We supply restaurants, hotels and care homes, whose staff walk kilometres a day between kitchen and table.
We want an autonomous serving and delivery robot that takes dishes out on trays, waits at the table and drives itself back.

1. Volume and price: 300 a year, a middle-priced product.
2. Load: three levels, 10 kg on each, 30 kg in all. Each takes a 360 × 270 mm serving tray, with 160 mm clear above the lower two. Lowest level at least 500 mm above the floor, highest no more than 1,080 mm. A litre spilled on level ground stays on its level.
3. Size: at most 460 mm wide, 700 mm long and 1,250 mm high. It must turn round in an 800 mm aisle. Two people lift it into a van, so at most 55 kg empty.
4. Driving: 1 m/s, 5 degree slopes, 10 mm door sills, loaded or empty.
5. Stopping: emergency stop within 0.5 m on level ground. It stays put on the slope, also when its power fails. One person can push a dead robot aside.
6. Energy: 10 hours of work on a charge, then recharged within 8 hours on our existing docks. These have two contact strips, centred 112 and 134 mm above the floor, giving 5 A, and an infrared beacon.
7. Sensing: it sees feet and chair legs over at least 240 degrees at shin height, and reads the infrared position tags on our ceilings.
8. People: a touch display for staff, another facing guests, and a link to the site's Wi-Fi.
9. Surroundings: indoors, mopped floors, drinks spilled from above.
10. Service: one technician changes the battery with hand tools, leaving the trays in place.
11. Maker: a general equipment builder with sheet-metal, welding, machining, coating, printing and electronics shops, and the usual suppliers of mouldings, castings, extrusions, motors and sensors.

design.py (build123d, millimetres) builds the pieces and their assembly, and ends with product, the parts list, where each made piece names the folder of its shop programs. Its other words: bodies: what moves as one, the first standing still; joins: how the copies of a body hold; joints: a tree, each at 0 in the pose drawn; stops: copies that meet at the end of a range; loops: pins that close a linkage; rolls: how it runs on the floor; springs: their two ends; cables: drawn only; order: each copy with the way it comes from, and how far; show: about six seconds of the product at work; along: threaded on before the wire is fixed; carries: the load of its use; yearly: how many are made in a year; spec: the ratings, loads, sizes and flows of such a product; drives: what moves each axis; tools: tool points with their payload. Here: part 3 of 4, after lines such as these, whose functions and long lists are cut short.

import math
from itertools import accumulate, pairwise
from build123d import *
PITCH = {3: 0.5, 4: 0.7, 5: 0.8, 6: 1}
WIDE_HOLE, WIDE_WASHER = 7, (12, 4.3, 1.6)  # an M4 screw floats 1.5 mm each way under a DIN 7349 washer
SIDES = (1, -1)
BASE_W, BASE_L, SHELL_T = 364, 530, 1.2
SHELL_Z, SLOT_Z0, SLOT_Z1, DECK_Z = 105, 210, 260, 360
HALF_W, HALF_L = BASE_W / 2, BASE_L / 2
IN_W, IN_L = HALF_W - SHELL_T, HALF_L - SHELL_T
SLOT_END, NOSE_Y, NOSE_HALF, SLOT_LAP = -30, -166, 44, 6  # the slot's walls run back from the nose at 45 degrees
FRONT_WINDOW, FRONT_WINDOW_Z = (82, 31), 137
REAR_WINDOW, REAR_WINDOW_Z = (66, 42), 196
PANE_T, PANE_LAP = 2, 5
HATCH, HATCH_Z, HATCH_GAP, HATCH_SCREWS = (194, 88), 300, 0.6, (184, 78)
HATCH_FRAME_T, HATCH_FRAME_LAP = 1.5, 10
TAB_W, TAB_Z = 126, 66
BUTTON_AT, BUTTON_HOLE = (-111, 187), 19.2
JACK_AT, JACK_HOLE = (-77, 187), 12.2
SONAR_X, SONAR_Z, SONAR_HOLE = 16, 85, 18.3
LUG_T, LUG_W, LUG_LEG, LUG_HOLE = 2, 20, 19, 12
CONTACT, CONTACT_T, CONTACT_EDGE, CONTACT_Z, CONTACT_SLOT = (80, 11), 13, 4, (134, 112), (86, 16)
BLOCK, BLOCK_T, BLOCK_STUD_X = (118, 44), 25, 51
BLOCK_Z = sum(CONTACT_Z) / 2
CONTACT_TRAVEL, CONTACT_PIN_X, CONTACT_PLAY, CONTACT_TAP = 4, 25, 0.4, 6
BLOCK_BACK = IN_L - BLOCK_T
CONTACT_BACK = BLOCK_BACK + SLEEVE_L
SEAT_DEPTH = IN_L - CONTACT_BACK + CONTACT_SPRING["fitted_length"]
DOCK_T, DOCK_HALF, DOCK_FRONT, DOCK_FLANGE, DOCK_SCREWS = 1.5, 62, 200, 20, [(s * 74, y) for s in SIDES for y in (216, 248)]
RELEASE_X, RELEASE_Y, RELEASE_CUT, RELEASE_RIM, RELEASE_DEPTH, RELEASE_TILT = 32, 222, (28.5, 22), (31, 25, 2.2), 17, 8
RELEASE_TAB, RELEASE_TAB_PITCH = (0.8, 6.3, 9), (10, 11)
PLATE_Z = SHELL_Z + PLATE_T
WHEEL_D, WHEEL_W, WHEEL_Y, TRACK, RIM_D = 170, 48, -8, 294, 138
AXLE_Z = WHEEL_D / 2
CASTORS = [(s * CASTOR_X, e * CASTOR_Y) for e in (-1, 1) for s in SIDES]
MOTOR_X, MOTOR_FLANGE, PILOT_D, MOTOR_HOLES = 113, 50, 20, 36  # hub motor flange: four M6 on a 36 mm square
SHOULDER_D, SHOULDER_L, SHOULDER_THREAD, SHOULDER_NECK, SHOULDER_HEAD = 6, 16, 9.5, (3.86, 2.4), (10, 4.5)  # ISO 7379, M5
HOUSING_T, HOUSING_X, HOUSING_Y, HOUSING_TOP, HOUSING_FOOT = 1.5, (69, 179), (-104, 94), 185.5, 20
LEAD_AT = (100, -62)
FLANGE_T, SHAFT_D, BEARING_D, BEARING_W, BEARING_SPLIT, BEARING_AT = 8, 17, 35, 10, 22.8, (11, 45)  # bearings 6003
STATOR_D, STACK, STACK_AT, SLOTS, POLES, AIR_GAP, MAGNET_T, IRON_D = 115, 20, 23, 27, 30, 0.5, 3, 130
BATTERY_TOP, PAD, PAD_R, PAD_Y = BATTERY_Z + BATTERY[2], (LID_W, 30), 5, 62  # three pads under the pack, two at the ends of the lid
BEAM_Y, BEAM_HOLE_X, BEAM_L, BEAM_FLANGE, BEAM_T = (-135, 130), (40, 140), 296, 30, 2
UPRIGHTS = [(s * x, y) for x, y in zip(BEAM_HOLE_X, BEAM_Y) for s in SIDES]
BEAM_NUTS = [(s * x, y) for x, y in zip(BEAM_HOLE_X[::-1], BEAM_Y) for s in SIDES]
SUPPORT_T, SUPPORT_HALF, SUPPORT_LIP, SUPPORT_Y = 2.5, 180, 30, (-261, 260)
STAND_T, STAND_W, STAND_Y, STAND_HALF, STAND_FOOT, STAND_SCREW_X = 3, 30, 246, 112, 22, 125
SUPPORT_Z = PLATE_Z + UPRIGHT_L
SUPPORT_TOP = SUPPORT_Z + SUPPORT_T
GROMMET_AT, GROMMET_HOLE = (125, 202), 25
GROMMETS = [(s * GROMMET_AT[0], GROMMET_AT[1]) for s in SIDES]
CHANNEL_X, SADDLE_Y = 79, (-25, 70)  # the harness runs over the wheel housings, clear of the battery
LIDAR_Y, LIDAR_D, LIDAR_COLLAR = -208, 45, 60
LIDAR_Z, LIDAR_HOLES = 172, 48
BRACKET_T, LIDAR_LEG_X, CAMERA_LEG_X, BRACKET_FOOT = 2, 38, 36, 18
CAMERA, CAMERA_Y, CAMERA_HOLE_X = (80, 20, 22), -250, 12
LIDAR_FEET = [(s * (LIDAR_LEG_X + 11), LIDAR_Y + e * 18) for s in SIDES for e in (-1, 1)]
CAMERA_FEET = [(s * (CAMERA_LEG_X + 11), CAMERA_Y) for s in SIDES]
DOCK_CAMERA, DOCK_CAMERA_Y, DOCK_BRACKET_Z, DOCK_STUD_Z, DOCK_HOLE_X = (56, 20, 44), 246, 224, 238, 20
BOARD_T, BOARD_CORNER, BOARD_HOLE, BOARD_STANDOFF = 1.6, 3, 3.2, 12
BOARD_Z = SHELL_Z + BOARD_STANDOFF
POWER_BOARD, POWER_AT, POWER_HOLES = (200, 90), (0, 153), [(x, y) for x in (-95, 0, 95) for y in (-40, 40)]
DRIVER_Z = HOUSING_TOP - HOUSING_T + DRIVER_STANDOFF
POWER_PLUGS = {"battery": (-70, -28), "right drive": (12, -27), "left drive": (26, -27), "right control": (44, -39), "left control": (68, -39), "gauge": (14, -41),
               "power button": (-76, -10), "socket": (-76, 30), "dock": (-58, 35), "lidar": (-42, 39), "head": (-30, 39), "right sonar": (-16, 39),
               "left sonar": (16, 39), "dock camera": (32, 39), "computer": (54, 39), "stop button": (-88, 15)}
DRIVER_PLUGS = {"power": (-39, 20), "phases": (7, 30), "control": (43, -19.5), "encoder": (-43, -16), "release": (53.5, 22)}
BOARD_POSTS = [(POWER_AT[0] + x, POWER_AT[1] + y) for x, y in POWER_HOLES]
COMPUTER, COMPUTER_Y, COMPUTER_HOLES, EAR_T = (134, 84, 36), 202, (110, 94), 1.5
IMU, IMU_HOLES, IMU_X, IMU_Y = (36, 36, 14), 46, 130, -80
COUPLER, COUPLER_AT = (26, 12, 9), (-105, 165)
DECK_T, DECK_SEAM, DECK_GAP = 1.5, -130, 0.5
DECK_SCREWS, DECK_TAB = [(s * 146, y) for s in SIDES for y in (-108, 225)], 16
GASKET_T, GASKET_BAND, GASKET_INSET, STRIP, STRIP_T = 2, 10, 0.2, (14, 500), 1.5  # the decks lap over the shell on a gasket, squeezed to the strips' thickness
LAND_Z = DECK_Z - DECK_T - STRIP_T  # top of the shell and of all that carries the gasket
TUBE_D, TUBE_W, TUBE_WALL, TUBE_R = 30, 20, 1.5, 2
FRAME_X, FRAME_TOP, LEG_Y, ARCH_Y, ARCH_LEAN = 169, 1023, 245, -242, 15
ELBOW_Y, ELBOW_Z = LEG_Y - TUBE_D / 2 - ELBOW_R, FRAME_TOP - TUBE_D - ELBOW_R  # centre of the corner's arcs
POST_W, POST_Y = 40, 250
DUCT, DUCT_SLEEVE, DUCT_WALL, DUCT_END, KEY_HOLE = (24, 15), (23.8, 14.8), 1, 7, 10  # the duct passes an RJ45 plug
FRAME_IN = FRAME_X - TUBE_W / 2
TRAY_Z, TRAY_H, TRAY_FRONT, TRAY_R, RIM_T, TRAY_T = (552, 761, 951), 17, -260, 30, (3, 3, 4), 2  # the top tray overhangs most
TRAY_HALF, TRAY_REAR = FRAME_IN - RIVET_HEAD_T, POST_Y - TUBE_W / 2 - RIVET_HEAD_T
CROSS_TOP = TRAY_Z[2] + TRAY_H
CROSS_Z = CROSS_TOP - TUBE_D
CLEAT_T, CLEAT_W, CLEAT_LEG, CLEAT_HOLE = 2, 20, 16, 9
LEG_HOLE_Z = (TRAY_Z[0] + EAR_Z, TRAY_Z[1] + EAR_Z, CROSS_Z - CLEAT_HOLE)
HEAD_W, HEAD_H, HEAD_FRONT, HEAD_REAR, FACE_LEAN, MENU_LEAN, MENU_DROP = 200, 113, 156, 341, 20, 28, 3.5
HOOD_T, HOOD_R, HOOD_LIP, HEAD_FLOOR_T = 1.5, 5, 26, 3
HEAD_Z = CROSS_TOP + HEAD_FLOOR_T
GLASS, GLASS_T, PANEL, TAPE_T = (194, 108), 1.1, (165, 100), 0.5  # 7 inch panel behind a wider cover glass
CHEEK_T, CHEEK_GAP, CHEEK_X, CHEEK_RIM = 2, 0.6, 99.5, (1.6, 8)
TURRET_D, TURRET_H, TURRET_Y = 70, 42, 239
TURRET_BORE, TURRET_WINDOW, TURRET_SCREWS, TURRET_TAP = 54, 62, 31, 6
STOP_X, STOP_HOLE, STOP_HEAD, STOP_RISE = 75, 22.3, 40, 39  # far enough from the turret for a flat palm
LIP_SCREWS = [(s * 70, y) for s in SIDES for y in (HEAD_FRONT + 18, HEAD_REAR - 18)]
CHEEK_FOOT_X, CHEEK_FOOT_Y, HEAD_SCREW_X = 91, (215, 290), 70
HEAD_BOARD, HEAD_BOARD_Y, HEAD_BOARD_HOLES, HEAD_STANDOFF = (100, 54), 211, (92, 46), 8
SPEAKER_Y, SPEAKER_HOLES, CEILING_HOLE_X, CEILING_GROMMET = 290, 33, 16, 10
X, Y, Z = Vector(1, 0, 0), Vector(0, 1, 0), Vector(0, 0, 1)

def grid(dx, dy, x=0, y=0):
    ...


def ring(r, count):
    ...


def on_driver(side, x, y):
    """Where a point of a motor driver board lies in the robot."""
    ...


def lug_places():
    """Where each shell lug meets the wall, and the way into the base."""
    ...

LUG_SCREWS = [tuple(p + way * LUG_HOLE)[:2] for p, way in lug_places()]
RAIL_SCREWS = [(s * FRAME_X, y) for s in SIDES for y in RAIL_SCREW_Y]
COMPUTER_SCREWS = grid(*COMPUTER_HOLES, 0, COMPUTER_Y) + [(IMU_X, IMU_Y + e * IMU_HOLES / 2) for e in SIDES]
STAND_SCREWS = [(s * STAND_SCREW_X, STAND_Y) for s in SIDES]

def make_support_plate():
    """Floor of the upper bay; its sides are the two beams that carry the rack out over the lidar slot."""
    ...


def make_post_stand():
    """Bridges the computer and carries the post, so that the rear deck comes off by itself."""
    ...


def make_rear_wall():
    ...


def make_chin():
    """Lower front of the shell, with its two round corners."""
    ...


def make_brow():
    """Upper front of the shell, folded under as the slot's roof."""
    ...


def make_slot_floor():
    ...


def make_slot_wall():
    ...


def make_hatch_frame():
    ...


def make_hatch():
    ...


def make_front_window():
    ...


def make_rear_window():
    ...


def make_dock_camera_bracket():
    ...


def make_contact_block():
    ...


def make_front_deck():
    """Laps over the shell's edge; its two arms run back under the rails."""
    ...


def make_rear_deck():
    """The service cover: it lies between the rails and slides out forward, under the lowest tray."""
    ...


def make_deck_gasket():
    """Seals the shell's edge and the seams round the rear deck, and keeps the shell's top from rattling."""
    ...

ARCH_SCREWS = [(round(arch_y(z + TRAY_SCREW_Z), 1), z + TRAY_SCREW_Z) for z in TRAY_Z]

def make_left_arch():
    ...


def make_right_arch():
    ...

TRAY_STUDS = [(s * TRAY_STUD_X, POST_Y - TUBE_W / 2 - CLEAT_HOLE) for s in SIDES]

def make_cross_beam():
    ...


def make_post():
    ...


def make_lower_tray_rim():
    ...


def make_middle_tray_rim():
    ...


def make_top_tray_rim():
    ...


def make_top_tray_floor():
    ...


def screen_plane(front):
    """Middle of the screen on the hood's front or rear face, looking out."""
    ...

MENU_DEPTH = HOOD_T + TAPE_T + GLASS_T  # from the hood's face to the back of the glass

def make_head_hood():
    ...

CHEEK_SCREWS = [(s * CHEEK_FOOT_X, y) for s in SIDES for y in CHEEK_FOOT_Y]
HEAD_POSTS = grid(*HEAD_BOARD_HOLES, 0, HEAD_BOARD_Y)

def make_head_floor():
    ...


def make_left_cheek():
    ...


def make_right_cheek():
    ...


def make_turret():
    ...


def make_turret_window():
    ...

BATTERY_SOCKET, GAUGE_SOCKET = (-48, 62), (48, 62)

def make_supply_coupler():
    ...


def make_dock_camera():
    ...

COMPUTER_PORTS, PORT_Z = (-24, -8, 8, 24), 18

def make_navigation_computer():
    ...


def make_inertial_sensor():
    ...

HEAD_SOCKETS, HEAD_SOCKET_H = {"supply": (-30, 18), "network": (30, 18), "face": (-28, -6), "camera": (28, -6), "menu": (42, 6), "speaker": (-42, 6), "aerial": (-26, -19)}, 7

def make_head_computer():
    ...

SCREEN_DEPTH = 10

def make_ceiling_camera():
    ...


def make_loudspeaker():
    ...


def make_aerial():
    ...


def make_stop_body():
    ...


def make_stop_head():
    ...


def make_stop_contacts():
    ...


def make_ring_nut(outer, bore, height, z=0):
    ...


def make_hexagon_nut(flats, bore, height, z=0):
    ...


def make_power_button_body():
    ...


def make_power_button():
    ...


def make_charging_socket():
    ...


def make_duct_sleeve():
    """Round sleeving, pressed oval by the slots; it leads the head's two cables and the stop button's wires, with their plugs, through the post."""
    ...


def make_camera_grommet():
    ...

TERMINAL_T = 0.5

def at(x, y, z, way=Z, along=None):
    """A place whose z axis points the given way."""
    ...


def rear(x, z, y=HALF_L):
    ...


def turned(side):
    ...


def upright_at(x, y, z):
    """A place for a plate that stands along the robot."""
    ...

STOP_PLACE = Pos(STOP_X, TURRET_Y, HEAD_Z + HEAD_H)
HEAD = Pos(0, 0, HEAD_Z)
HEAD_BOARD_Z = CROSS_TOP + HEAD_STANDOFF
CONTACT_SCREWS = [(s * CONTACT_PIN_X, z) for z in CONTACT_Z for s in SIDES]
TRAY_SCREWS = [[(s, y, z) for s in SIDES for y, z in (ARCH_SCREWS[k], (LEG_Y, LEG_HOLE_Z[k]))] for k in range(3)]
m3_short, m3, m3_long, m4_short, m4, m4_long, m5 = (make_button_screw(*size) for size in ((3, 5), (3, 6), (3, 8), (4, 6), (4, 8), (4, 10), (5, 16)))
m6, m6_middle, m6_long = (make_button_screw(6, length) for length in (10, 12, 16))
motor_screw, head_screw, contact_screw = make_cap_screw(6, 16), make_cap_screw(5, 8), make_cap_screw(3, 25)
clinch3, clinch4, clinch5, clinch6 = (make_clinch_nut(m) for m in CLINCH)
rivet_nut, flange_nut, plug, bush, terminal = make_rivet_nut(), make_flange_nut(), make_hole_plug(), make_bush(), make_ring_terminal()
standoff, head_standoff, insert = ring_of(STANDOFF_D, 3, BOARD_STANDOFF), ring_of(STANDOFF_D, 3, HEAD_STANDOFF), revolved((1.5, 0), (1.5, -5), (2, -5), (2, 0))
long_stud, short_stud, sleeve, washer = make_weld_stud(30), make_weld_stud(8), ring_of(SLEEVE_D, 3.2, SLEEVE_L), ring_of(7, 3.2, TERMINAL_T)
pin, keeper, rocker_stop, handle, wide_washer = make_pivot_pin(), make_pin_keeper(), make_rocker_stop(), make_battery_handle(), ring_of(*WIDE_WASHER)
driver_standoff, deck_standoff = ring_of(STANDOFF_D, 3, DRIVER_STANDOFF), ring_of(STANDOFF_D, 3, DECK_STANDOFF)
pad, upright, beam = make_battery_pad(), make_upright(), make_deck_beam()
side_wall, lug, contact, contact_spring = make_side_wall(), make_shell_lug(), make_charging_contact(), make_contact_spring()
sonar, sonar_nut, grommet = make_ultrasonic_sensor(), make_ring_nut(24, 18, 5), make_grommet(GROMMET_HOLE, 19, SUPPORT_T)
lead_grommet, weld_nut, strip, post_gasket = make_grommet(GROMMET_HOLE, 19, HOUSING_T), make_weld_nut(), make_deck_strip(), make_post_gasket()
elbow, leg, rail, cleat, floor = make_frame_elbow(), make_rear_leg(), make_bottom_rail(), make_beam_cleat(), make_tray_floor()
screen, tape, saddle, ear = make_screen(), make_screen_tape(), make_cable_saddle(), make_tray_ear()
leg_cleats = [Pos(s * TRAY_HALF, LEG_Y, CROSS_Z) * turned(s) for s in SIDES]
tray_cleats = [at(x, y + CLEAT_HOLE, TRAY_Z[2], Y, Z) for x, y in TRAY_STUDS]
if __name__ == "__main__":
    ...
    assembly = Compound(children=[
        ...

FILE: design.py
        *[Pos(x, y, SHELL_Z + BRACKET_T) * m4_short for x, y in LIDAR_FEET + CAMERA_FEET],  # Bracket screw
        *[Pos(x, y, PLATE_Z) * upright for x, y in UPRIGHTS],  # Upright
        *[at(x, y, SHELL_Z, -Z) * m6_long for x, y in UPRIGHTS],  # Lower upright screw
        *[Pos(s * (HALF_W - SHELL_T / 2), 0) * side_wall for s in SIDES],  # Side wall
        Pos(0, HALF_L) * make_rear_wall(),  # Rear wall-1
        Pos(0, -HALF_L, SHELL_Z) * make_chin(),  # Chin-1
        Pos(0, 0, SLOT_Z1) * make_brow(),  # Brow-1
        Pos(0, 0, SLOT_Z0 - SHELL_T) * make_slot_floor(),  # Slot floor-1
        Pos(0, NOSE_Y, SLOT_Z0) * make_slot_wall(),  # Slot wall-1
        *[at(p.X, p.Y, PLATE_Z, Z, way) * lug for p, way in lug_places()],  # Shell lug
        *[Pos(x, y, PLATE_Z + LUG_T) * clinch4 for x, y in LUG_SCREWS],  # Lug clinch nut
        *[at(x, y, SHELL_Z, -Z) * wide_washer for x, y in LUG_SCREWS],  # Shell washer
        *[at(x, y, SHELL_Z - WIDE_WASHER[2], -Z) * m4_long for x, y in LUG_SCREWS],  # Shell screw
        STOP_PLACE * make_stop_body(),  # Emergency stop body-1
        STOP_PLACE * make_stop_head(),  # Emergency stop head-1
        STOP_PLACE * make_ring_nut(29, 22, 6, -HOOD_T - 6),  # Emergency stop nut-1
        STOP_PLACE * make_stop_contacts(),  # Emergency stop contacts-1
        rear(*BUTTON_AT) * make_power_button_body(),  # Power button body-1
        rear(*BUTTON_AT) * make_power_button(),  # Power button-1
        rear(*BUTTON_AT, IN_L + 2) * make_hexagon_nut(22, 19, 3, -5),  # Power button nut-1
        rear(*JACK_AT) * make_charging_socket(),  # Charging socket-1
        rear(*JACK_AT, IN_L - 4.3) * make_hexagon_nut(14, 12, 4.3),  # Charging socket nut-1
        *[rear(s * SONAR_X, SONAR_Z) * sonar for s in SIDES],  # Ultrasonic sensor
        *[rear(s * SONAR_X, SONAR_Z, IN_L - 5) * sonar_nut for s in SIDES],  # Ultrasonic sensor nut
        rear(0, HATCH_Z, IN_L - HATCH_FRAME_T) * make_hatch_frame(),  # Hatch frame-1
        *[at(x, IN_L - HATCH_FRAME_T, z, -Y) * clinch3 for x, z in grid(*HATCH_SCREWS, 0, HATCH_Z)],  # Hatch clinch nut
        rear(0, HATCH_Z, IN_L) * make_hatch(),  # Hatch-1
        *[rear(x, z) * m3 for x, z in grid(*HATCH_SCREWS, 0, HATCH_Z)],  # Hatch screw
        rear(0, FRONT_WINDOW_Z, -IN_L) * make_front_window(),  # Front window-1
        rear(0, REAR_WINDOW_Z, IN_L - PANE_T) * make_rear_window(),  # Rear window-1
        *[at(s * BLOCK_STUD_X, IN_L, BLOCK_Z, -Y) * long_stud for s in SIDES],  # Block stud
        *[at(s * DOCK_HOLE_X, IN_L, DOCK_STUD_Z, -Y) * short_stud for s in SIDES],  # Bracket stud
        *[at(s * x, y, z, -Y) * flange_nut for x, y, z in ((BLOCK_STUD_X, BLOCK_BACK, BLOCK_Z), (DOCK_HOLE_X, IN_L - DOCK_T, DOCK_STUD_Z)) for s in SIDES],  # Stud nut
        Pos(0, IN_L, DOCK_BRACKET_Z) * make_dock_camera_bracket(),  # Dock camera bracket-1
        Pos(0, DOCK_CAMERA_Y, DOCK_BRACKET_Z) * make_dock_camera(),  # Dock camera-1
        *[Pos(s * DOCK_HOLE_X, DOCK_CAMERA_Y, DOCK_BRACKET_Z + DOCK_T) * m3 for s in SIDES],  # Dock camera screw
        rear(0, BLOCK_Z, IN_L) * make_contact_block(),  # Contact block-1
        *[rear(0, z, CONTACT_BACK) * contact for z in CONTACT_Z],  # Charging contact
        *[rear(x, z, IN_L - SEAT_DEPTH) * contact_spring for x, z in CONTACT_SCREWS],  # Contact spring
        *[rear(x, z, BLOCK_BACK) * sleeve for x, z in CONTACT_SCREWS],  # Contact sleeve
        *[at(CONTACT_PIN_X, BLOCK_BACK, z, -Y) * terminal for z in CONTACT_Z],  # Ring terminal
        *[at(-CONTACT_PIN_X, BLOCK_BACK, z, -Y) * washer for z in CONTACT_Z],  # Contact washer
        *[at(x, BLOCK_BACK - TERMINAL_T, z, -Y) * contact_screw for x, z in CONTACT_SCREWS],  # Contact screw
        Pos(0, 0, SUPPORT_Z) * make_support_plate(),  # Support plate-1
        *[at(x, y, z, -Z) * clinch6 for places, z in ((BEAM_NUTS, SUPPORT_Z), (RAIL_SCREWS, LAND_Z - SUPPORT_T)) for x, y in places],  # Support clinch nut
        *[at(x, y, SUPPORT_Z, -Z) * clinch3 for x, y in COMPUTER_SCREWS],  # Bay clinch nut

        *[Pos(x, y, LAND_Z - SUPPORT_T) * deck_standoff for x, y in DECK_SCREWS],  # Deck standoff
        *[at(x, y, SUPPORT_Z, -Z) * clinch4 for x, y in STAND_SCREWS],  # Stand clinch nut
        *[Pos(x, y, SUPPORT_TOP) * grommet for x, y in GROMMETS],  # Grommet
        *[Pos(0, y, SUPPORT_TOP) * beam for y in BEAM_Y],  # Deck beam
        *[Pos(x, y, SUPPORT_TOP + BEAM_T) * m6 for x, y in BEAM_NUTS],  # Deck beam screw
        *[Pos(x, y, SUPPORT_TOP + BEAM_T) * m6_long for x, y in UPRIGHTS],  # Upper upright screw
        Pos(0, COMPUTER_Y, SUPPORT_TOP) * make_navigation_computer(),  # Navigation computer-1
        Pos(IMU_X, IMU_Y, SUPPORT_TOP) * make_inertial_sensor(),  # Inertial sensor-1
        Pos(*COUPLER_AT, SUPPORT_TOP) * make_supply_coupler(),  # Supply coupler-1
        *[Pos(x, y, SUPPORT_TOP + EAR_T) * m3 for x, y in COMPUTER_SCREWS],  # Computer screw
        Pos(0, 0, DECK_Z - DECK_T) * make_front_deck(),  # Front deck-1
        Pos(0, 0, DECK_Z - DECK_T) * make_rear_deck(),  # Rear deck-1
        *[Pos(x, y, DECK_Z) * m3 for x, y in DECK_SCREWS],  # Deck screw
        *[Pos(s * FRAME_X, 0, LAND_Z) * strip for s in SIDES],  # Deck strip
        Pos(0, 0, LAND_Z) * make_deck_gasket(),  # Deck gasket-1
        *[at(0, 0, LAND_Z + GASKET_T / 2, Z * s, X * s) * post_gasket for s in SIDES],  # Post gasket
        Pos(FRAME_X, ARCH_Y, DECK_Z) * make_left_arch(),  # Left arch-1
        Pos(-FRAME_X, ARCH_Y, DECK_Z) * make_right_arch(),  # Right arch-1
        *[at(s * FRAME_X, ELBOW_Y, ELBOW_Z, X) * elbow for s in SIDES],  # Frame elbow
        *[Pos(s * FRAME_X, LEG_Y, DECK_Z) * turned(s) * leg for s in SIDES],  # Rear leg
        *[Pos(s * FRAME_X, 0, DECK_Z + TUBE_D / 2) * rail for s in SIDES],  # Bottom rail
        *[Pos(x, y, DECK_Z + TUBE_WALL) * m6_middle for x, y in RAIL_SCREWS],  # Rail screw
        *[Pos(x, y, DECK_Z + TUBE_D) * plug for x, y in RAIL_SCREWS],  # Rail plug
        *[at(s * FRAME_IN, y, z, X * -s) * rivet_nut for level in TRAY_SCREWS for s, y, z in level],  # Frame rivet nut
        Pos(0, POST_Y, CROSS_Z + TUBE_D / 2) * make_cross_beam(),  # Cross beam-1
        *[place * cleat for place in leg_cleats + tray_cleats],  # Beam cleat
        Pos(0, POST_Y, LAND_Z) * make_post(),  # Post-1
        Pos(0, STAND_Y, SUPPORT_TOP) * make_post_stand(),  # Post stand-1
        *[Pos(x, y, SUPPORT_TOP + STAND_T) * m4 for x, y in STAND_SCREWS],  # Stand screw
        Pos(0, 0, TRAY_Z[0]) * make_lower_tray_rim(),  # Lower tray rim-1
        Pos(0, 0, TRAY_Z[1]) * make_middle_tray_rim(),  # Middle tray rim-1
        Pos(0, 0, TRAY_Z[2]) * make_top_tray_rim(),  # Top tray rim-1
        *[Pos(0, 0, z) * floor for z in TRAY_Z[:2]],  # Tray floor
        Pos(0, 0, TRAY_Z[2]) * make_top_tray_floor(),  # Top tray floor-1
        *[at(s * (TRAY_HALF - (CLEAT_T if z == LEG_HOLE_Z[2] else rim)), y, z, X * -s) * m5 for rim, level in zip(RIM_T, TRAY_SCREWS) for s, y, z in level],  # Rack screw
        *[upright_at(s * (TRAY_HALF - RIM_T[2] / 2), *ARCH_SCREWS[2]) * ear for s in SIDES],  # Tray ear
        *[at(x, y, TRAY_Z[2], -Z) * short_stud for x, y in TRAY_STUDS],  # Tray stud
        *[at(x, y, TRAY_Z[2] - CLEAT_T, -Z) * flange_nut for x, y in TRAY_STUDS],  # Tray nut
        HEAD * make_head_hood(),  # Head hood-1
        *[Pos(x, y, HEAD_Z + HOOD_T) * clinch3 for x, y in LIP_SCREWS],  # Hood clinch nut
        *[HEAD * plane.location * tape for plane in (screen_plane(True), screen_plane(False).offset(-HOOD_T - TAPE_T))],  # Screen tape
        HEAD * screen_plane(True).offset(TAPE_T).location * screen,  # Face screen-1
        HEAD * screen_plane(False).offset(-MENU_DEPTH).location * screen,  # Menu screen-1
        Pos(0, TURRET_Y, HEAD_Z + HEAD_H) * make_turret(),  # Turret-1
        Pos(0, TURRET_Y, HEAD_Z + HEAD_H + TURRET_H - PANE_T) * make_turret_window(),  # Turret window-1
        Pos(0, TURRET_Y, HEAD_Z + HEAD_H) * make_ceiling_camera(),  # Ceiling camera-1
        Pos(0, TURRET_Y, HEAD_Z + HEAD_H) * make_camera_grommet(),  # Camera grommet-1
        *[at(x, TURRET_Y + y, HEAD_Z + HEAD_H - HOOD_T, -Z) * m3 for x, y in ring(CEILING_HOLE_X, 2) + ring(TURRET_SCREWS, 3)],  # Turret screw
        Pos(0, 0, CROSS_TOP) * make_head_floor(),  # Head floor-1
        *[Pos(s * HEAD_SCREW_X, POST_Y, HEAD_Z) * clinch5 for s in SIDES],  # Floor clinch nut
        *[Pos(x, y, CROSS_TOP) * head_standoff for x, y in HEAD_POSTS],  # Head standoff
        Pos(0, HEAD_BOARD_Y, HEAD_BOARD_Z) * make_head_computer(),  # Head computer-1
        *[Pos(x, y, HEAD_BOARD_Z + BOARD_T) * m3 for x, y in HEAD_POSTS],  # Head computer screw
        Pos(0, SPEAKER_Y, HEAD_Z) * make_loudspeaker(),  # Loudspeaker-1
        *[Pos(x, y, HEAD_Z + 2) * m3_short for x, y in grid(SPEAKER_HOLES, SPEAKER_HOLES, 0, SPEAKER_Y)],  # Loudspeaker screw
        Pos(CHEEK_X, 0, HEAD_Z) * make_left_cheek(),  # Left cheek-1
        Pos(-CHEEK_X, 0, HEAD_Z) * make_right_cheek(),  # Right cheek-1
        *[at(x, y, HEAD_Z, -Z) * insert for x, y in CHEEK_SCREWS],  # Cheek insert
        at(CHEEK_T - CHEEK_X, TURRET_Y, HEAD_Z + HEAD_H / 2, X) * make_aerial(),  # Aerial-1
        *[at(x, y, CROSS_TOP, -Z) * m3 for x, y in LIP_SCREWS],  # Head floor screw
        *[at(x, y, CROSS_TOP, -Z) * m3_long for x, y in CHEEK_SCREWS],  # Cheek screw
        Pos(0, POST_Y, LAND_Z - DUCT_END) * make_duct_sleeve(),  # Duct sleeve-1
        *[at(s * HEAD_SCREW_X, POST_Y, CROSS_TOP - TUBE_WALL, -Z) * head_screw for s in SIDES],  # Head screw
    ])


# ---------------------------------------------------------------- product
WHITE, BLACK = "#f4f5f6 paint", "#1d1d1f paint"
STEEL, SHEET, ALLOY = "mild steel S235", "steel DC01", "aluminium 5052-H32"
HUB_MOTOR = "brushless hub motor 6.5 inch, 24 V 5 A, 5 N m, 180 rpm, Hall sensors and 4096-count encoder"
CASTOR = "swivel castor, top plate 68 x 74, 70 x 28 polyurethane, 60 kg"
DAMPER = "oil damper 4/12 with bushed eyes, length 120, stroke 30, no free travel; opens at 15 N s/mm with relief at 70 N, closes freely"
RELEASE = "snap-in rocker switch with a plain key, 2 poles, 16 A, for a 28.5 x 22 cut-out"
STOP = "emergency stop button 22 mm, 40 mm palm head, twist release, 2 NC"
BUTTON = "panel push button 19 mm, latching, flush, 5 A"
JACK = "DC barrel socket, panel 5.5 x 2.5, M12, 30 V 5 A"
SONAR = "ultrasonic distance sensor M18, 5 V"
PACK = "LiFePO4 battery pack 25.6 V 25 Ah with two handles, thermistor, and 40 A protection board with CAN gauge"
SCREEN = "7 inch touch display 1024 x 600 with cover glass 194 x 108, 5 V 2.5 W"


def made(name, material, finish):
    return {name: {"folder": name.lower().replace(" ", "_"), "material": material, "finish": finish}}


def bought(name, unit, material, finish, grams, threads=None, **more):
    return {name: {"bought": unit, "material": material, "finish": finish, "grams": grams, **({"threads": threads} if threads else {}), **more}}


def standard(unit, *names, **more):
    return {name: {"bought": unit, **more} for name in names}


def thread(d, start, end, places=((0, 0),), pitch=None, male=False):
    return [{"male": male, "d": d, "pitch": pitch or PITCH[d], "from": [x, y, start], "to": [x, y, end]} for x, y in places]


def copies(name, *numbers):
    return [f"{name}-{n}" for n in numbers]


def every(name, count, first=1):
    return copies(name, *range(first, first + count))


def put(names, way=Z, travel=30):
    return {"put": [names] if isinstance(names, str) else names, "from": way, "travel": travel}


def first(*names):
    return {"put": list(names)}


def group(name, *steps):
    return {"group": name, "steps": list(steps)}


def joined(how, base, *names):
    return [[name, base, how] for name in names]


HANDS = list(zip((1, 2), SIDES, ("left", "right")))
CORNERS = list(zip((1, 2, 3, 4), CASTORS, ("front left", "front right", "rear left", "rear right")))
LEVELS = list(zip((1, 2), CONTACT_Z, ("upper", "lower")))


def motor_fixed(n):
    return [f"Hub motor {part}-{n}" for part in ("axle", "stator", "windings", "encoder board")] + every("Hub bearing inner ring", 2, 2 * n - 1)


def motor_turning(n):
    return [f"Drive tyre-{n}"] + [f"Hub motor {part}-{n}" for part in ("rotor", "rim", "cover", "encoder ring")] + every("Hub bearing outer ring", 2, 2 * n - 1)


def castor(n):
    return [f"Castor {part}-{n}" for part in ("plate", "fork", "wheel")]


def rocker_steps(n, side, hand):
    """The rocker is welded and takes its bushes, motor and damper; it is lowered between its lugs and pinned from the battery's side."""
    rocker = group(f"{hand} rocker", first(f"Rocker arm-{n}"), put(f"Pivot boss-{n}", X * -side), put(f"Castor seat-{n}", -Z),
                   put(f"Pivot bush-{2 * n - 1}", X), put(f"Pivot bush-{2 * n}", -X),
                   put(motor_fixed(n) + motor_turning(n), X * side), put(every("Motor screw", 4, 4 * n - 3), X * -side),
                   put([f"Damper tube-{n}", f"Damper rod-{n}"], X * -side), put(f"Damper screw-{n}", X * -side))
    return [rocker, put(f"@{hand} rocker", Z, 150), put(f"Pivot pin-{n}", X * -side, 50), put(f"Pin keeper-{n}"), put(every("Keeper screw", 2, 2 * n - 1), X * -side),
            put(f"Damper screw-{n + 2}", X * side)]


def housing_steps(n, side, hand):
    four = lambda name: every(name, 4, 4 * n - 3)
    housing = group(f"{hand} housing", first(f"{hand.capitalize()} wheel housing-1"), put(four("Housing clinch nut"), Z, 10), put(four("Driver standoff"), -Z, 15),
                    put(f"Lead grommet-{n}"), put(every("Cable saddle", 2, 2 * n - 1)), put(f"Motor driver board-{n}"), put(four("Driver screw")))
    return [housing, put(f"@{hand} housing", Z, 100), put(four("Housing screw"), -Z)]


def side_frame(n, side, hand):
    nuts = [f"Frame rivet nut-{4 * level + 2 * n - k}" for level in range(3) for k in (1, 0)]
    return group(f"{hand} frame", first(f"Frame elbow-{n}"), put(f"Rear leg-{n}", -Z), put(f"{hand.capitalize()} arch-1", -Y),
                 put(f"Bottom rail-{n}", X * side), put(nuts, X * -side))


def contact_steps(n):
    pair = lambda name: every(name, 2, 2 * n - 1)
    return [put(pair("Contact spring"), Y), put(f"Charging contact-{n}", Y), put(pair("Contact sleeve"), -Y),
            put([f"Ring terminal-{n}", f"Contact washer-{n}"], -Y), put(pair("Contact screw"), -Y)]


def rack_screws(side, front, rear):
    """The arches' screws come in under the trays, the rear legs' from behind."""
    ways = ((front, [X * -30 * side, Y * -480]), (rear, [X * -30 * side, Z * -10, Y * 60]))
    return [{"put": copies("Rack screw", *numbers), "path": path} for numbers, path in ways]


def tray(k, *more):
    rim, floor = TRAYS[k]
    return group(f"tray {k + 1}", first(floor), put(rim, -Y, 520), *more)


TRAYS = [("Lower tray rim-1", "Tray floor-1"), ("Middle tray rim-1", "Tray floor-2"), ("Top tray rim-1", "Top tray floor-1")]
FACE_WAY, MENU_WAY = screen_plane(True).z_dir, screen_plane(False).z_dir

ORDER = [
    first("Bottom plate-1"), put(every("Castor nut", 8)), put(every("Board standoff", len(BOARD_POSTS)), -Z),
    group("cradle", first("Drive cradle-1"), put(every("Cradle clinch nut", 12), -Z, 10), put(every("Guard clinch nut", 4), Y, 10), put(every("Guard clinch nut", 4, 5), -Y, 10),
          put(every("Pivot lug", 4) + every("Damper lug", 2), Z, 70)),
    put("@cradle", -Z, 90), put(every("Cradle screw", 8)), put(every("Rocker stop", 4), Z, 80),
    *[put(f"Wheel guard-{n}", -Z, 80) for n in (1, 2)], put(every("Guard screw", 4), -Y), put(every("Guard screw", 4, 5), Y),
    put("Dock box-1", -Z), put(every("Dock box screw", 4), -Z), *[put([f"Brake release switch-{n}", f"Brake release key-{n}"], -Z) for n in (1, 2)],
    put("Battery box-1", Z, 100), put(every("Battery box screw", 4)),
    *[step for hand in HANDS for step in rocker_steps(*hand)],
    *[put(castor(n), -Z) for n in (1, 2, 3, 4)],
    *[{"put": [f"{name}-{k + 1}" for name in ("Front castor screw", "Castor screw") for k in range(8) if k % 4 // 2 == half], "path": [Z * -20, X * 7 * side, Z * -95]}
      for half, side in enumerate(SIDES)],
    *[step for hand in HANDS for step in housing_steps(*hand)],
    put(every("Battery pad", 3), Z, 180), put(["Battery-1", *every("Battery handle", 2)], Z, 180),
    group("lid", first("Battery lid-1"), put(every("Battery pad", 2, 4), -Z, 140)), put("@lid", Z, 180), put(every("Battery lid screw", 4)),
    put("Power board-1"), put(every("Board screw", len(BOARD_POSTS))), put(every("Upright", 4)), put(every("Lower upright screw", 4), -Z),
    group("shell",
          *[group(f"lug {k}", first(f"Shell lug-{k}"), put(f"Lug clinch nut-{k}")) for k in range(1, 9)],
          group("hatch frame", first("Hatch frame-1"), put(every("Hatch clinch nut", 4), -Y)),
          first("Rear wall-1"), put("@hatch frame", -Y), put(every("Block stud", 2) + every("Bracket stud", 2), -Y, 40),
          *[put(f"@lug {k}", -Y) for k in (6, 8)],
          put("Side wall-1", X), put("Side wall-2", -X), put("Chin-1", -Y),
          *[put(f"@lug {k}", -Z) for k in (1, 2, 3, 4, 5, 7)], put("Slot floor-1", Z, 170), put("Slot wall-1", Z, 170), put("Brow-1", Z, 120),
          put("Front window-1", Y), put("Rear window-1", -Y),
          put(["Power button body-1", "Power button-1"], Y, 50), put("Power button nut-1", -Y, 45),
          put("Charging socket-1", Y), put("Charging socket nut-1", -Y), put(every("Ultrasonic sensor", 2), Y), put(every("Ultrasonic sensor nut", 2), -Y),
          group("contacts", first("Contact block-1"), *contact_steps(1), *contact_steps(2)), put("@contacts", -Y, 40), put(every("Stud nut", 2), -Y),
          group("dock camera", first("Dock camera bracket-1"), put("Dock camera-1", -Z), put(every("Dock camera screw", 2))),
          put("@dock camera", -Y), put(every("Stud nut", 2, 3), -Y)),
    put("@shell", Z, 220), put(every("Shell washer", 8), -Z), put(every("Shell screw", 8), -Z),
    group("sensors",
          group("lidar", first("Lidar bracket-1"), put("Lidar-1"), put(every("Lidar screw", 4), -Z)),
          group("depth camera", first("Camera bracket-1"), put("Depth camera-1"), put(every("Camera screw", 2), -Z)),
          first("Sensor plate-1"), put("@lidar"), put("@depth camera"), put(every("Bracket screw", 6))),
    put("@sensors", -Z, 170), put(every("Sensor plate screw", 4), -Z),
    group("upper bay",
          first("Support plate-1"), put(every("Support clinch nut", 12) + every("Bay clinch nut", 6) + every("Stand clinch nut", 2) + every("Deck standoff", 4), -Z, 10), put(every("Grommet", 2)),
          put(["Navigation computer-1", "Inertial sensor-1", "Supply coupler-1"]), put(every("Computer screw", 6)), put(every("Deck beam", 2), Z, 100), put(every("Deck beam screw", 4), Z, 100)),
    put("@upper bay", Z, 110), put(every("Upper upright screw", 4), Z, 100), put("Hatch-1", Y), put(every("Hatch screw", 4), Y),
    put("Deck gasket-1"), put(every("Deck strip", 2)), put("Front deck-1"),
    group("rack",
          side_frame(*HANDS[0]), first("@left frame"),
          tray(0), put("@tray 1", -X), tray(1), put("@tray 2", -X), *rack_screws(1, (1, 5), (2, 6)),
          side_frame(*HANDS[1]), put("@right frame", -X), *rack_screws(-1, (3, 7), (4, 8)),
          group("post", first("Cross beam-1"), put("Post-1", -Z), put("Post stand-1", -Z), put(every("Beam cleat", 2), -Z), put(every("Beam cleat", 2, 3), -Y), put("Duct sleeve-1", Z, 630)),
          put("@post", Y, 60), tray(2, put(every("Tray ear", 2), -Z), put(every("Tray stud", 2), -Z)), put("@tray 3", Z, 110),
          *rack_screws(1, (9,), (10,)), *rack_screws(-1, (11,), (12,)), put(every("Tray nut", 2), -Z)),
    put("@rack", Z, 100), put(every("Stand screw", 2), Z, 110), put(every("Rail screw", 8), Z, 45), put(every("Rail plug", 8)),
    *[put(f"Post gasket-{n}") for n in (1, 2)],
    group("head",
          first("Head hood-1"), put(every("Hood clinch nut", 4), Z, 5), put("Camera grommet-1"), put("Ceiling camera-1"), put(every("Turret screw", 2), -Z),
          put("Turret-1", Z, 50), put(every("Turret screw", 3, 3), -Z), put("Turret window-1"),
          put(["Emergency stop body-1", "Emergency stop head-1"]), put("Emergency stop nut-1", -Z), put("Emergency stop contacts-1", -Z),
          *[{"put": [name], "path": [MENU_WAY * -2, X * 210]} for name in ("Screen tape-2", "Menu screen-1")], put("Screen tape-1", FACE_WAY), put("Face screen-1", FACE_WAY),
          group("head floor", first("Head floor-1"), put(every("Floor clinch nut", 2)), put(every("Head standoff", 4), -Z),
                put("Head computer-1"), put(every("Head computer screw", 4)), put("Loudspeaker-1"), put(every("Loudspeaker screw", 4))),
          put("@head floor", -Z, 40), put(every("Head floor screw", 4), -Z),
          group("left cheek", first("Left cheek-1"), put(every("Cheek insert", 2), -Z)), put("@left cheek", X),
          group("right cheek", first("Right cheek-1"), put(every("Cheek insert", 2, 3), -Z), put("Aerial-1", X)), put("@right cheek", -X),
          put(every("Cheek screw", 4), -Z)),
    # the head is wired and closed on the bench; its leads and the stop button's wires hang out of its floor, go down the duct with their plugs on and are plugged in under the rear deck
    put("@head"), put(every("Head screw", 2), -Z, 40),
    {"put": ["Rear deck-1"], "path": [Z * 5, Y * -545]}, put(every("Deck screw", 4)),
]

# ---------------------------------------------------------------- harness
RED, DARK, GREY, BLUE, YELLOW = "red plastic", "black plastic", "grey plastic", "blue plastic", "yellow plastic"
PLUG_Z, PORT_LEVEL, LANE_Z, SLACK_Z = BOARD_Z + BOARD_T, SUPPORT_TOP + PORT_Z, HOUSING_TOP + 8, PLATE_Z + 10
INNER, OUTER, COUPLER_Z = CHANNEL_X - 3.5, CHANNEL_X + 3.5, SUPPORT_TOP + COUPLER[2] / 2


def cable(d, finish, *way, body="frame", fast=0):
    """A cable along straight runs, bent at 3.5 diameters; its first bends (fast) ride on the body named."""
    points = [Vector(*p) for p in way]
    runs = [(b - a).normalized() for a, b in pairwise(points)]
    through = [[body, points[0], runs[0]]]
    for k, (corner, (before, after)) in enumerate(zip(points[1:], pairwise(runs))):
        reach, on = 3.5 * d * math.tan(math.radians(before.get_angle(after) / 2)), body if k < fast else "frame"
        through += [[on, corner - before * reach, before], [on, corner + after * reach, after]]
    return {"d": d, "finish": finish, "through": [*through, ["frame", points[-1], runs[-1]]]}


def drop(x, y, high, low=PLUG_Z):
    """Down into a plug from the level high."""
    return (x, y, high), (x, y, low)


def to_power(plug, high, dx=0):
    return drop(POWER_AT[0] + POWER_PLUGS[plug][0] + dx, POWER_AT[1] + POWER_PLUGS[plug][1], high)


def to_driver(side, plug, high):
    return drop(*on_driver(side, *DRIVER_PLUGS[plug]), high, DRIVER_Z + BOARD_T)


def to_head(plug, high, dx=0):
    return drop(HEAD_SOCKETS[plug][0] + dx, HEAD_BOARD_Y + HEAD_SOCKETS[plug][1], HEAD_Z + high, HEAD_BOARD_Z + BOARD_T + 4)


def port(side, k):
    return side * (COMPUTER[0] / 2 - 7), COMPUTER_Y + COMPUTER_PORTS[k], PORT_LEVEL


def through_grommet(side, dy, low, high=PORT_LEVEL):
    return [(side * GROMMET_AT[0], GROMMET_AT[1] + dy, z) for z in (low, high)]


def from_screen(front, out):
    return [screen_plane(front).from_local_coords((0, 0, (TAPE_T if front else -MENU_DEPTH) - SCREEN_DEPTH - depth)) + Z * HEAD_Z for depth in (-2.5, out)]


def motor_leads(side, hand):
    """Out of the axle, forward in a bow that takes the rocker's swing, and up through the housing's roof."""
    def lead(d, finish, dy, plug, high, *aside):
        y, x, roof = WHEEL_Y + dy, side * (MOTOR_X - 25), (side * LEAD_AT[0], LEAD_AT[1] + 1.5 * dy)
        return cable(d, finish, (side * (MOTOR_X + STACK_AT + 5), y, AXLE_Z), (x, y, AXLE_Z), (x, y, 134 + dy), (*roof, 160 + dy), (*roof, high),
                     *[(side * u, roof[1], high) for u in aside], *to_driver(side, plug, high), body=f"{hand} rocker", fast=1)
    return [lead(5.5, DARK, -2.4, "phases", 236), lead(4.5, GREY, 3, "encoder", 226, 132)]


def from_release(side, high):
    return drop(side * RELEASE_X, RELEASE_Y - RELEASE_TAB_PITCH[0] / 2, high, TAB_Z + RELEASE_DEPTH)[::-1]


def from_lidar(side):
    """Down in a loop, long enough to lower the sensor plate, then back over the wheel housing."""
    y = LIDAR_Y + 57
    return [(side * 12, LIDAR_Y + 24.5, LIDAR_Z + 16), *drop(side * 12, y, LIDAR_Z + 16, SLACK_Z), (side * INNER, y, SLACK_Z), *[(side * INNER, y, LANE_Z) for y in (-122, 102)]]


STOP_LANE, STOP_WIRE_Z = COUPLER_AT[1] - 3.2, HEAD_Z + HEAD_H - 39


def stop_wires(e):
    """One side of the stop button's loop: from the power board to the coupler, then over the computer and up the duct."""
    rise, low, high = 254 + 1.5 * e, COUPLER_Z + 1.5 * e, 312 + 1.5 * e
    x, y = STOP_X - 5 * e, POST_Y + 4 - 1.2 * e
    return [cable(1.4, YELLOW, *to_power("stop button", rise, 1.5 * e)[::-1], *[(1.5 * e - 120, GROMMET_AT[1], z) for z in (rise, 298)],
                  *drop(1.5 * e - 133, STOP_LANE, 298, low), (COUPLER_AT[0] - 9, STOP_LANE, low)),
            cable(1.4, YELLOW, (COUPLER_AT[0] + 9, STOP_LANE, low), *drop(-80 - 1.5 * e, STOP_LANE, high, low)[::-1], (30, STOP_LANE, high), (0, y, high),
                  (0, y, STOP_WIRE_Z), (x, 271 - 3 * e, STOP_WIRE_Z), (x, TURRET_Y + 14, STOP_WIRE_Z))]


CABLES = [
    *[cable(4, finish, *drop(BATTERY_SOCKET[0], WHEEL_Y + BATTERY_SOCKET[1] + e * 3.6, high, BATTERY_TOP + 1.5)[::-1], *to_power("battery", high, e * 3.6))
      for e, finish, high in ((1, RED, 253), (-1, DARK, 260))],
    cable(3, GREY, *drop(GAUGE_SOCKET[0], WHEEL_Y + GAUGE_SOCKET[1], 258, BATTERY_TOP + 1.5)[::-1], (GAUGE_SOCKET[0], 112, 258), *to_power("gauge", 258)),
    cable(6, RED, *to_power("left drive", 247)[::-1], (112, 95, 247), *to_driver(1, "power", 247)),
    cable(6, RED, *to_power("right drive", 226)[::-1], (-75, 105, 226), *to_driver(-1, "power", 226)),
    cable(4, GREY, *to_power("left control", 222)[::-1], *to_driver(1, "control", 222)),
    cable(4, GREY, *to_power("right control", 240)[::-1], (14, 119, 240), (-122, 112, 240), *to_driver(-1, "control", 240)),
    *[lead for _, side, hand in HANDS for lead in motor_leads(side, hand)],
    cable(5.5, DARK, *from_release(1, 237), *to_driver(1, "release", 237)),
    cable(5.5, DARK, *from_release(-1, 247), (-95, 140, 247), *to_driver(-1, "release", 247)),
    *[wire for e in SIDES for wire in stop_wires(e)],
    cable(1.4, YELLOW, *[(STOP_X + dx, TURRET_Y - dy, STOP_WIRE_Z) for dx, dy in ((-5, 14), (-5, 28), (5, 28), (5, 14))]),
    *[cable(2, RED, (BUTTON_AT[0] + dx, HALF_L - 37, BUTTON_AT[1]), (BUTTON_AT[0] + dx, 180, BUTTON_AT[1]), *to_power("power button", BUTTON_AT[1], pin)) for dx, pin in ((-4.75, -1.5), (0, 1.5))],
    *[cable(2, finish, (JACK_AT[0], HALF_L - 18.5, JACK_AT[1] + 4 * e), *to_power("socket", JACK_AT[1] + 4 * e, -2 * e)) for e, finish in ((1, RED), (-1, DARK))],
    *[cable(2.6, finish, (CONTACT_PIN_X - 15, BLOCK_BACK - 2, z), (0, BLOCK_BACK - 2, z), (-14, 226, z), (POWER_PLUGS["dock"][0] + dx, 226, z), (POWER_PLUGS["dock"][0] + dx, 226, 160),
            *to_power("dock", 160, dx), body=f"{level} contact") for (_, z, level), finish, dx in zip(LEVELS, (RED, DARK), (2.75, -2.75))],
    *[cable(3, DARK, (s * SONAR_X, HALF_L - 22, SONAR_Z), (s * SONAR_X, 215, SONAR_Z), (s * SONAR_X, 215, 150), *to_power(f"{hand} sonar", 150)) for _, s, hand in HANDS],
    cable(3, DARK, *[(0, DOCK_CAMERA_Y - dy, DOCK_BRACKET_Z - DOCK_CAMERA[2] / 2) for dy in (5.5, 32)], *to_power("dock camera", DOCK_BRACKET_Z - DOCK_CAMERA[2] / 2)),
    cable(3.5, DARK, *from_lidar(1)[:-1], (INNER, 125, LANE_Z), *to_power("lidar", LANE_Z)),
    cable(4.5, BLUE, *from_lidar(-1), *through_grommet(-1, -5, 220), port(-1, 1)),
    cable(4, DARK, *[(0, y, FRONT_WINDOW_Z) for y in (CAMERA_Y + 5.5, -162)], (OUTER, -162, FRONT_WINDOW_Z), *[(OUTER, y, LANE_Z + 4) for y in (-122, 102)], *through_grommet(1, -5, 215), port(1, 1)),
    cable(3.5, DARK, *[(x, y, SUPPORT_TOP + IMU[2] / 2) for x, y in ((IMU_X, IMU_Y + 13.5), (IMU_X, IMU_Y + 32), (163, IMU_Y + 55), (163, 160))], (100, *port(1, 0)[1:]), port(1, 0)),
    cable(5, GREY, *to_power("computer", 228)[::-1], *through_grommet(1, 5, 228), port(1, 2)),
    cable(4, RED, *to_power("head", 235)[::-1], *through_grommet(-1, 5, 235, 306), *drop(COUPLER_AT[0] - 35, COUPLER_AT[1], 306, COUPLER_Z), (COUPLER_AT[0] - 9, COUPLER_AT[1], COUPLER_Z)),
    # the head's two leads lie in a loop over the computer, so that the head can be lifted and their plugs reached
    cable(4, RED, (COUPLER_AT[0] + 9, COUPLER_AT[1], COUPLER_Z), *drop(COUPLER_AT[0] + 29, COUPLER_AT[1], 318, COUPLER_Z)[::-1], (50, COUPLER_AT[1], 318), (-4, POST_Y, 318),
          (-4, POST_Y, HEAD_Z + 38), *to_head("supply", 38)),
    cable(4.5, BLUE, port(-1, 3), (-95, *port(-1, 3)[1:]), (-95, port(-1, 3)[1], 328), (-40, 175, 328), (70, 175, 328), (4, POST_Y, 328), (4, POST_Y, HEAD_Z + 38), *to_head("network", 38)),
    cable(3, DARK, *from_screen(True, 22), *to_head("face", 46)),
    cable(3, DARK, *from_screen(False, 22), (42, 265, HEAD_Z + 56), *to_head("menu", 56)),
    cable(3, DARK, *drop(0, TURRET_Y, HEAD_Z + 80, HEAD_Z + HEAD_H + 14.5)[::-1], *to_head("camera", 60)),
    *[cable(1.2, finish, (-20, SPEAKER_Y + 3 * e, HEAD_Z + 6), (-41 - e, SPEAKER_Y + 3 * e, HEAD_Z + 6), (-41 - e, 250, HEAD_Z + 28), *to_head("speaker", 28, -e)) for e, finish in ((1, RED), (-1, DARK))],
    cable(1.2, GREY, *[(x, TURRET_Y - 20, HEAD_Z + HEAD_H / 2) for x in (CHEEK_T + 0.8 - CHEEK_X, -80)], *to_head("aerial", 30)),
]


def swivels(front, rear):
    return {f"{corner} swivel": front if y < 0 else rear for _, (_, y), corner in CORNERS}


product = {
    "name": "Autonomous serving and delivery robot",
    "yearly": 300,
    "pieces": {
        **made("Bottom plate", STEEL, BLACK), **made("Drive cradle", STEEL, BLACK), **made("Wheel guard", SHEET, "#2a2b2c paint"), **made("Dock box", SHEET, BLACK),
        **made("Rocker arm", STEEL, BLACK), **made("Pivot boss", STEEL, BLACK), **made("Castor seat", STEEL, BLACK), **made("Pivot lug", STEEL, BLACK), **made("Damper lug", STEEL, BLACK),
        **made("Pivot pin", "stainless steel 304", "stainless steel"), **made("Pin keeper", SHEET, "zinc steel"), **made("Rocker stop", "rubber NR", "black rubber"),
        **made("Left wheel housing", ALLOY, "aluminium"), **made("Right wheel housing", ALLOY, "aluminium"), **made("Sensor plate", STEEL, BLACK),
        **made("Battery box", SHEET, BLACK), **made("Battery lid", SHEET, BLACK), **made("Battery pad", "foam", "black foam"),
        **made("Upright", "aluminium 6061-T6", "aluminium"), **made("Support plate", ALLOY, "aluminium"), **made("Deck beam", SHEET, "zinc steel"),
        **made("Lidar bracket", SHEET, BLACK), **made("Camera bracket", SHEET, BLACK), **made("Dock camera bracket", SHEET, BLACK),
        **made("Power board", "FR4", "green"), **made("Motor driver board", "FR4", "green"),
        **made("Side wall", SHEET, WHITE), **made("Rear wall", SHEET, WHITE), **made("Chin", SHEET, WHITE), **made("Brow", SHEET, WHITE),
        **made("Slot floor", SHEET, WHITE), **made("Slot wall", SHEET, WHITE), **made("Shell lug", SHEET, WHITE),
        **made("Hatch frame", SHEET, WHITE), **made("Hatch", SHEET, WHITE),
        **made("Front window", "acrylic", "black plastic"), **made("Rear window", "acrylic", "black plastic"),  # infrared-clear grade
        **made("Contact block", "acetal (POM)", "black plastic"), **made("Charging contact", "copper", "copper"), **made("Contact spring", "stainless steel 304", "stainless steel"),
        **made("Front deck", SHEET, WHITE), **made("Rear deck", SHEET, WHITE), **made("Deck strip", ALLOY, "aluminium"), **made("Post stand", STEEL, WHITE),
        **made("Deck gasket", "foam", "white foam"), **made("Post gasket", "foam", "white foam"),  # closed-cell EPDM
        **made("Left arch", STEEL, WHITE), **made("Right arch", STEEL, WHITE), **made("Frame elbow", STEEL, WHITE), **made("Rear leg", STEEL, WHITE),
        **made("Bottom rail", STEEL, WHITE), **made("Cross beam", STEEL, WHITE), **made("Post", STEEL, WHITE), **made("Beam cleat", SHEET, WHITE),
        **made("Lower tray rim", ALLOY, WHITE), **made("Middle tray rim", ALLOY, WHITE), **made("Top tray rim", "aluminium 6061-T6", WHITE),
        **made("Tray floor", ALLOY, WHITE), **made("Top tray floor", ALLOY, WHITE), **made("Tray ear", ALLOY, WHITE),
        **made("Head hood", ALLOY, WHITE), **made("Head floor", STEEL, BLACK), **made("Left cheek", "ABS", "#f4f5f6 plastic"), **made("Right cheek", "ABS", "#f4f5f6 plastic"),
        **made("Screen tape", "foam", "black foam"), **made("Turret", "aluminium 6061-T6", WHITE), **made("Turret window", "acrylic", "black plastic"),
        **bought("Hub motor axle", HUB_MOTOR, "steel", "steel", 200, thread(6, 0, FLANGE_T, grid(MOTOR_HOLES, MOTOR_HOLES))),
        **bought("Hub motor stator", HUB_MOTOR, "electrical steel", "grey steel", 700),
        **bought("Hub motor windings", HUB_MOTOR, "copper", "copper", 230),
        **bought("Hub motor encoder board", HUB_MOTOR, "FR4", "green", 10),
        **bought("Hub motor rotor", HUB_MOTOR, "steel", "nickel", 380),
        **bought("Hub motor rim", HUB_MOTOR, "aluminium", "#2a2b2c paint", 280),
        **bought("Hub motor cover", HUB_MOTOR, "aluminium", "aluminium", 110),
        **bought("Hub motor encoder ring", HUB_MOTOR, "ferrite", "black ferrite", 6),
        **bought("Hub bearing inner ring", HUB_MOTOR, "bearing steel", "steel", 14),
        **bought("Hub bearing outer ring", HUB_MOTOR, "bearing steel", "steel", 26),

        **bought("Drive tyre", HUB_MOTOR, "rubber", "black rubber", 330),
        **bought("Castor plate", CASTOR, "steel", BLACK, 160), **bought("Castor fork", CASTOR, "steel", "#101012 paint", 220), **bought("Castor wheel", CASTOR, "polyurethane", "black rubber", 110),
        **bought("Pivot bush", "flanged composite bush 16 x 18 x 12, flange 24", "mild steel strip with sintered bronze and PTFE lining", "tin-plated steel", 6.29),
        **bought("Damper tube", DAMPER, "steel", BLACK, 30), **bought("Damper rod", DAMPER, "steel", "chrome", 12),
        **bought("Damper screw", "shoulder screw 6 x 16, M5, ISO 7379, 12.9", "steel", "blackened steel", 7.4, thread(5, -SHOULDER_NECK[1], -SHOULDER_THREAD, male=True)),
        **bought("Brake release switch", RELEASE, "pa66", "black plastic", 10.9), **bought("Brake release key", RELEASE, "pa66", "black plastic", 3.6),
        **bought("Battery", PACK, "ABS", "#1f5fbf plastic", 6000), **bought("Battery handle", PACK, "polyester webbing", "black fabric", 6),
        **bought("Supply coupler", "in-line plug and socket, 4 poles, latching, 3 A, on an adhesive base", "pa66", "black plastic", 3),
        **bought("Lidar", "lidar scanner 270 degrees, 25 m, 12 V 3 W", "PC", "black plastic", 220, thread(3, 0, 6, grid(LIDAR_HOLES, LIDAR_HOLES))),
        **bought("Depth camera", "USB depth camera, 5 V 2 W", "aluminium", "black anodised aluminium", 45, thread(3, 0, 6, ring(CAMERA_HOLE_X, 2))),
        **bought("Dock camera", "infrared docking camera, 5 V 0.5 W", "ABS", "black plastic", 35, thread(3, 0, -6, ring(DOCK_HOLE_X, 2))),
        **bought("Ceiling camera", "USB infrared tag camera with lamp ring, 5 V 1 W", "ABS", "black plastic", 30, thread(3, 0, 6, ring(CEILING_HOLE_X, 2))),
        **bought("Navigation computer", "fanless computer, 12 V 15 W", "aluminium", "black anodised aluminium", 520),
        **bought("Inertial sensor", "six-axis USB inertial sensor, 5 V 0.2 W", "aluminium", "blue anodised aluminium", 30),
        **bought("Head computer", "Android single-board computer with Wi-Fi and audio amplifier, 12 V 5 W", "FR4", "green", 70),
        **bought("Face screen", SCREEN, "glass", "#cff7fb plastic", 190), **bought("Menu screen", SCREEN, "glass", "#0c0c0e plastic", 190),
        **bought("Loudspeaker", "loudspeaker 40 x 40 x 20, 4 ohm, 3 W", "zinc steel", "zinc steel", 44),
        **bought("Aerial", "self-adhesive Wi-Fi aerial 50 x 14", "FR4", "black plastic", 2),
        **bought("Emergency stop body", STOP, "pa6", "black plastic", 14, thread(22, -13, -0.5, pitch=1.5, male=True)),
        **bought("Emergency stop head", STOP, "pa6", "red plastic", 14),
        **bought("Emergency stop nut", STOP, "pa6", "grey plastic", 4, thread(22, -HOOD_T - 6, -HOOD_T, pitch=1.5)),
        **bought("Emergency stop contacts", STOP, "pa6", "grey plastic", 28),
        **bought("Power button body", BUTTON, "stainless steel 304", "stainless steel", 21.6, thread(19, 0, -16, pitch=1, male=True)),
        **bought("Power button", BUTTON, "stainless steel 304", "stainless steel", 3.6),
        **bought("Power button nut", BUTTON, "nickel brass", "nickel", 4.2, thread(19, -2, -5, pitch=1)),
        **bought("Charging socket", JACK, "pa6", "nickel", 2.6, thread(12, 0, -14, pitch=1, male=True)),
        **bought("Charging socket nut", JACK, "nickel brass", "nickel", 2, thread(12, 0, 4.3, pitch=1)),
        **bought("Ultrasonic sensor", SONAR, "PBT", "#dcdddf plastic", 12, thread(18, 0, -22, pitch=1, male=True)),
        **bought("Ultrasonic sensor nut", SONAR, "PBT", "grey plastic", 2, thread(18, 0, 5, pitch=1)),
        **bought("Frame rivet nut", "blind rivet nut M5, flat head 10 x 1, sheet 0.5-3, steel", "zinc steel", "zinc steel", 1.8, thread(5, -6.4, -11.9)),
        **bought("Block stud", "weld stud M4 x 30, ISO 13918 PT, steel 4.8, copper plated", STEEL, "copper plated steel", 3, thread(4, 2, 30, male=True)),
        **bought("Bracket stud", "weld stud M4 x 8, ISO 13918 PT, steel 4.8, copper plated", STEEL, "copper plated steel", 0.8, thread(4, 1.4, 8, male=True)),
        **bought("Tray stud", "weld stud M4 x 8, ISO 13918 PT, AlMg3", ALLOY, "aluminium", 0.3, thread(4, 1.4, 8, male=True)),
        **bought("Stud nut", "serrated flange nut M4, DIN 6923", "zinc steel", "zinc steel", 1.2, thread(4, 0, 4.6)),
        **bought("Tray nut", "serrated flange nut M4, DIN 6923", "zinc steel", "zinc steel", 1.2, thread(4, 0, 4.6)),
        **bought("Shell washer", "heavy washer DIN 7349 M4, 12 x 1.6, steel 200 HV", "steel", "zinc steel", 1.24),
        **bought("Contact sleeve", "spacer sleeve 5 x 3.2 x 20, brass", "brass", "brass", 2),
        **bought("Ring terminal", "crimp ring terminal M3, 1.5 mm2", "copper", "tin", 0.6),
        **bought("Cable saddle", "self-adhesive wire saddle 14 x 32, nylon", "pa66", "#e9e6da plastic", 1),
        **bought("Grommet", "rubber grommet for a 25 mm hole, 25 x 19, 2.5 mm panel", "rubber", "black rubber", 3),
        **bought("Lead grommet", "rubber grommet for a 25 mm hole, 25 x 19, 1.5 mm panel", "rubber", "black rubber", 2.5),
        **bought("Camera grommet", "rubber grommet for a 10 mm hole, 10 x 7, 1.5 mm panel", "rubber", "black rubber", 0.68, flexible=True),
        **bought("Duct sleeve", "PVC sleeving 20 x 1, cut 625 long", "PVC", "black plastic", 50),
        **bought("Castor nut", "hexagon weld nut M6, DIN 929, steel", STEEL, BLACK, 2.4, thread(6, -0.75, 5)),
        **bought("Rail plug", "hole plug 12 mm, thin flat head 14, panel 1.5", "pa66", "#f4f5f6 plastic", 0.4, flexible=True),
        **standard("ISO7380 M6x10", "Front castor screw", "Deck beam screw", finish="blackened steel"),
        **standard("ISO7380 M6x12", "Castor screw", "Cradle screw", "Rail screw", finish="blackened steel"),
        **standard("ISO7380 M6x16", "Battery lid screw", "Lower upright screw", "Upper upright screw", finish="blackened steel"),
        **standard("ISO7380 M5x16", "Rack screw", finish="zinc steel"), **standard("ISO7380 M3x6", "Hatch screw", "Deck screw", finish="zinc steel"),
        **standard("ISO7380 M4x6", "Keeper screw", "Bracket screw", finish="blackened steel"), **standard("ISO7380 M4x10", "Shell screw", finish="blackened steel"),
        **standard("ISO7380 M4x8", "Guard screw", "Dock box screw", "Battery box screw", "Housing screw", "Sensor plate screw", "Stand screw", finish="blackened steel"),
        **standard("ISO7380 M3x6", "Board screw", "Driver screw", "Lidar screw", "Camera screw", "Dock camera screw", "Computer screw", "Turret screw", "Head computer screw", "Head floor screw"),
        **standard("ISO7380 M3x5", "Loudspeaker screw"), **standard("ISO7380 M3x8", "Cheek screw"),
        **standard("ISO4762 M6x16", "Motor screw"), **standard("ISO4762 M5x8", "Head screw"), **standard("ISO4762 M3x25", "Contact screw"),
        **standard("ISO7089 M3", "Contact washer"), **standard("INSERT M3x5", "Cheek insert"),
        **standard("CLINCH M6", "Cradle clinch nut", "Support clinch nut"), **standard("CLINCH M5", "Floor clinch nut"),
        **standard("CLINCH M4", "Guard clinch nut", "Housing clinch nut", "Lug clinch nut", "Stand clinch nut"), **standard("CLINCH M3", "Hood clinch nut", "Hatch clinch nut", "Bay clinch nut"),
        **standard("STANDOFF M3x12", "Board standoff"), **standard("STANDOFF M3x8", "Head standoff", "Driver standoff"), **standard("STANDOFF M3x4", "Deck standoff"),
    },
    "bodies": {
        "frame": ["Bottom plate-1"],
        **{f"{hand} rocker": [f"Rocker arm-{n}", f"Pivot boss-{n}", f"Castor seat-{n}", f"Castor plate-{n}", f"Damper screw-{n}", *every("Pivot bush", 2, 2 * n - 1),
                              *every("Front castor screw", 4, 4 * n - 3), *every("Motor screw", 4, 4 * n - 3), *motor_fixed(n)] for n, _, hand in HANDS},
        **{f"{hand} damper {half}": [f"Damper {half}-{n}"] for n, _, hand in HANDS for half in ("tube", "rod")},
        **{f"{hand} wheel": motor_turning(n) for n, _, hand in HANDS},
        **{f"{corner} fork": [f"Castor fork-{n}"] for n, _, corner in CORNERS},
        **{f"{corner} castor wheel": [f"Castor wheel-{n}"] for n, _, corner in CORNERS},
        **{f"{level} contact": [f"Charging contact-{n}", f"Ring terminal-{n}", f"Contact washer-{n}", *every("Contact sleeve", 2, 2 * n - 1), *every("Contact screw", 2, 2 * n - 1)] for n, _, level in LEVELS},
        "stop head": ["Emergency stop head-1"],
        "power button": ["Power button-1"],
        **{f"{hand} release key": [f"Brake release key-{n}"] for n, _, hand in HANDS},
    },
    "joins": [
        # TIG seams, ground flush where they show; lugs and hatch frame are spot welded, castor nuts projection welded, studs welded by capacitor discharge
        *joined("weld", "Rear wall-1", "Hatch frame-1", *every("Side wall", 2), *every("Block stud", 2), *every("Bracket stud", 2), *copies("Shell lug", 6, 8)),
        *joined("weld", "Chin-1", *every("Side wall", 2), "Slot floor-1", *copies("Shell lug", 5, 7)),
        *[join for n in (1, 2) for join in joined("weld", f"Side wall-{n}", "Brow-1", "Slot floor-1", *every("Shell lug", 2, 2 * n - 1))],
        *joined("weld", "Slot wall-1", "Slot floor-1", "Brow-1"),
        *[[a, b, "weld"] for n, _, hand in HANDS for a in (f"{hand.capitalize()} arch-1", f"Rear leg-{n}") for b in (f"Frame elbow-{n}", f"Bottom rail-{n}")],
        *joined("weld", "Cross beam-1", "Post-1", *every("Beam cleat", 4)), *joined("weld", "Post-1", "Post stand-1"),
        *[[rim, floor, "weld"] for rim, floor in TRAYS],
        *joined("weld", "Top tray rim-1", *every("Tray ear", 2)), *joined("weld", "Top tray floor-1", *every("Tray stud", 2)),
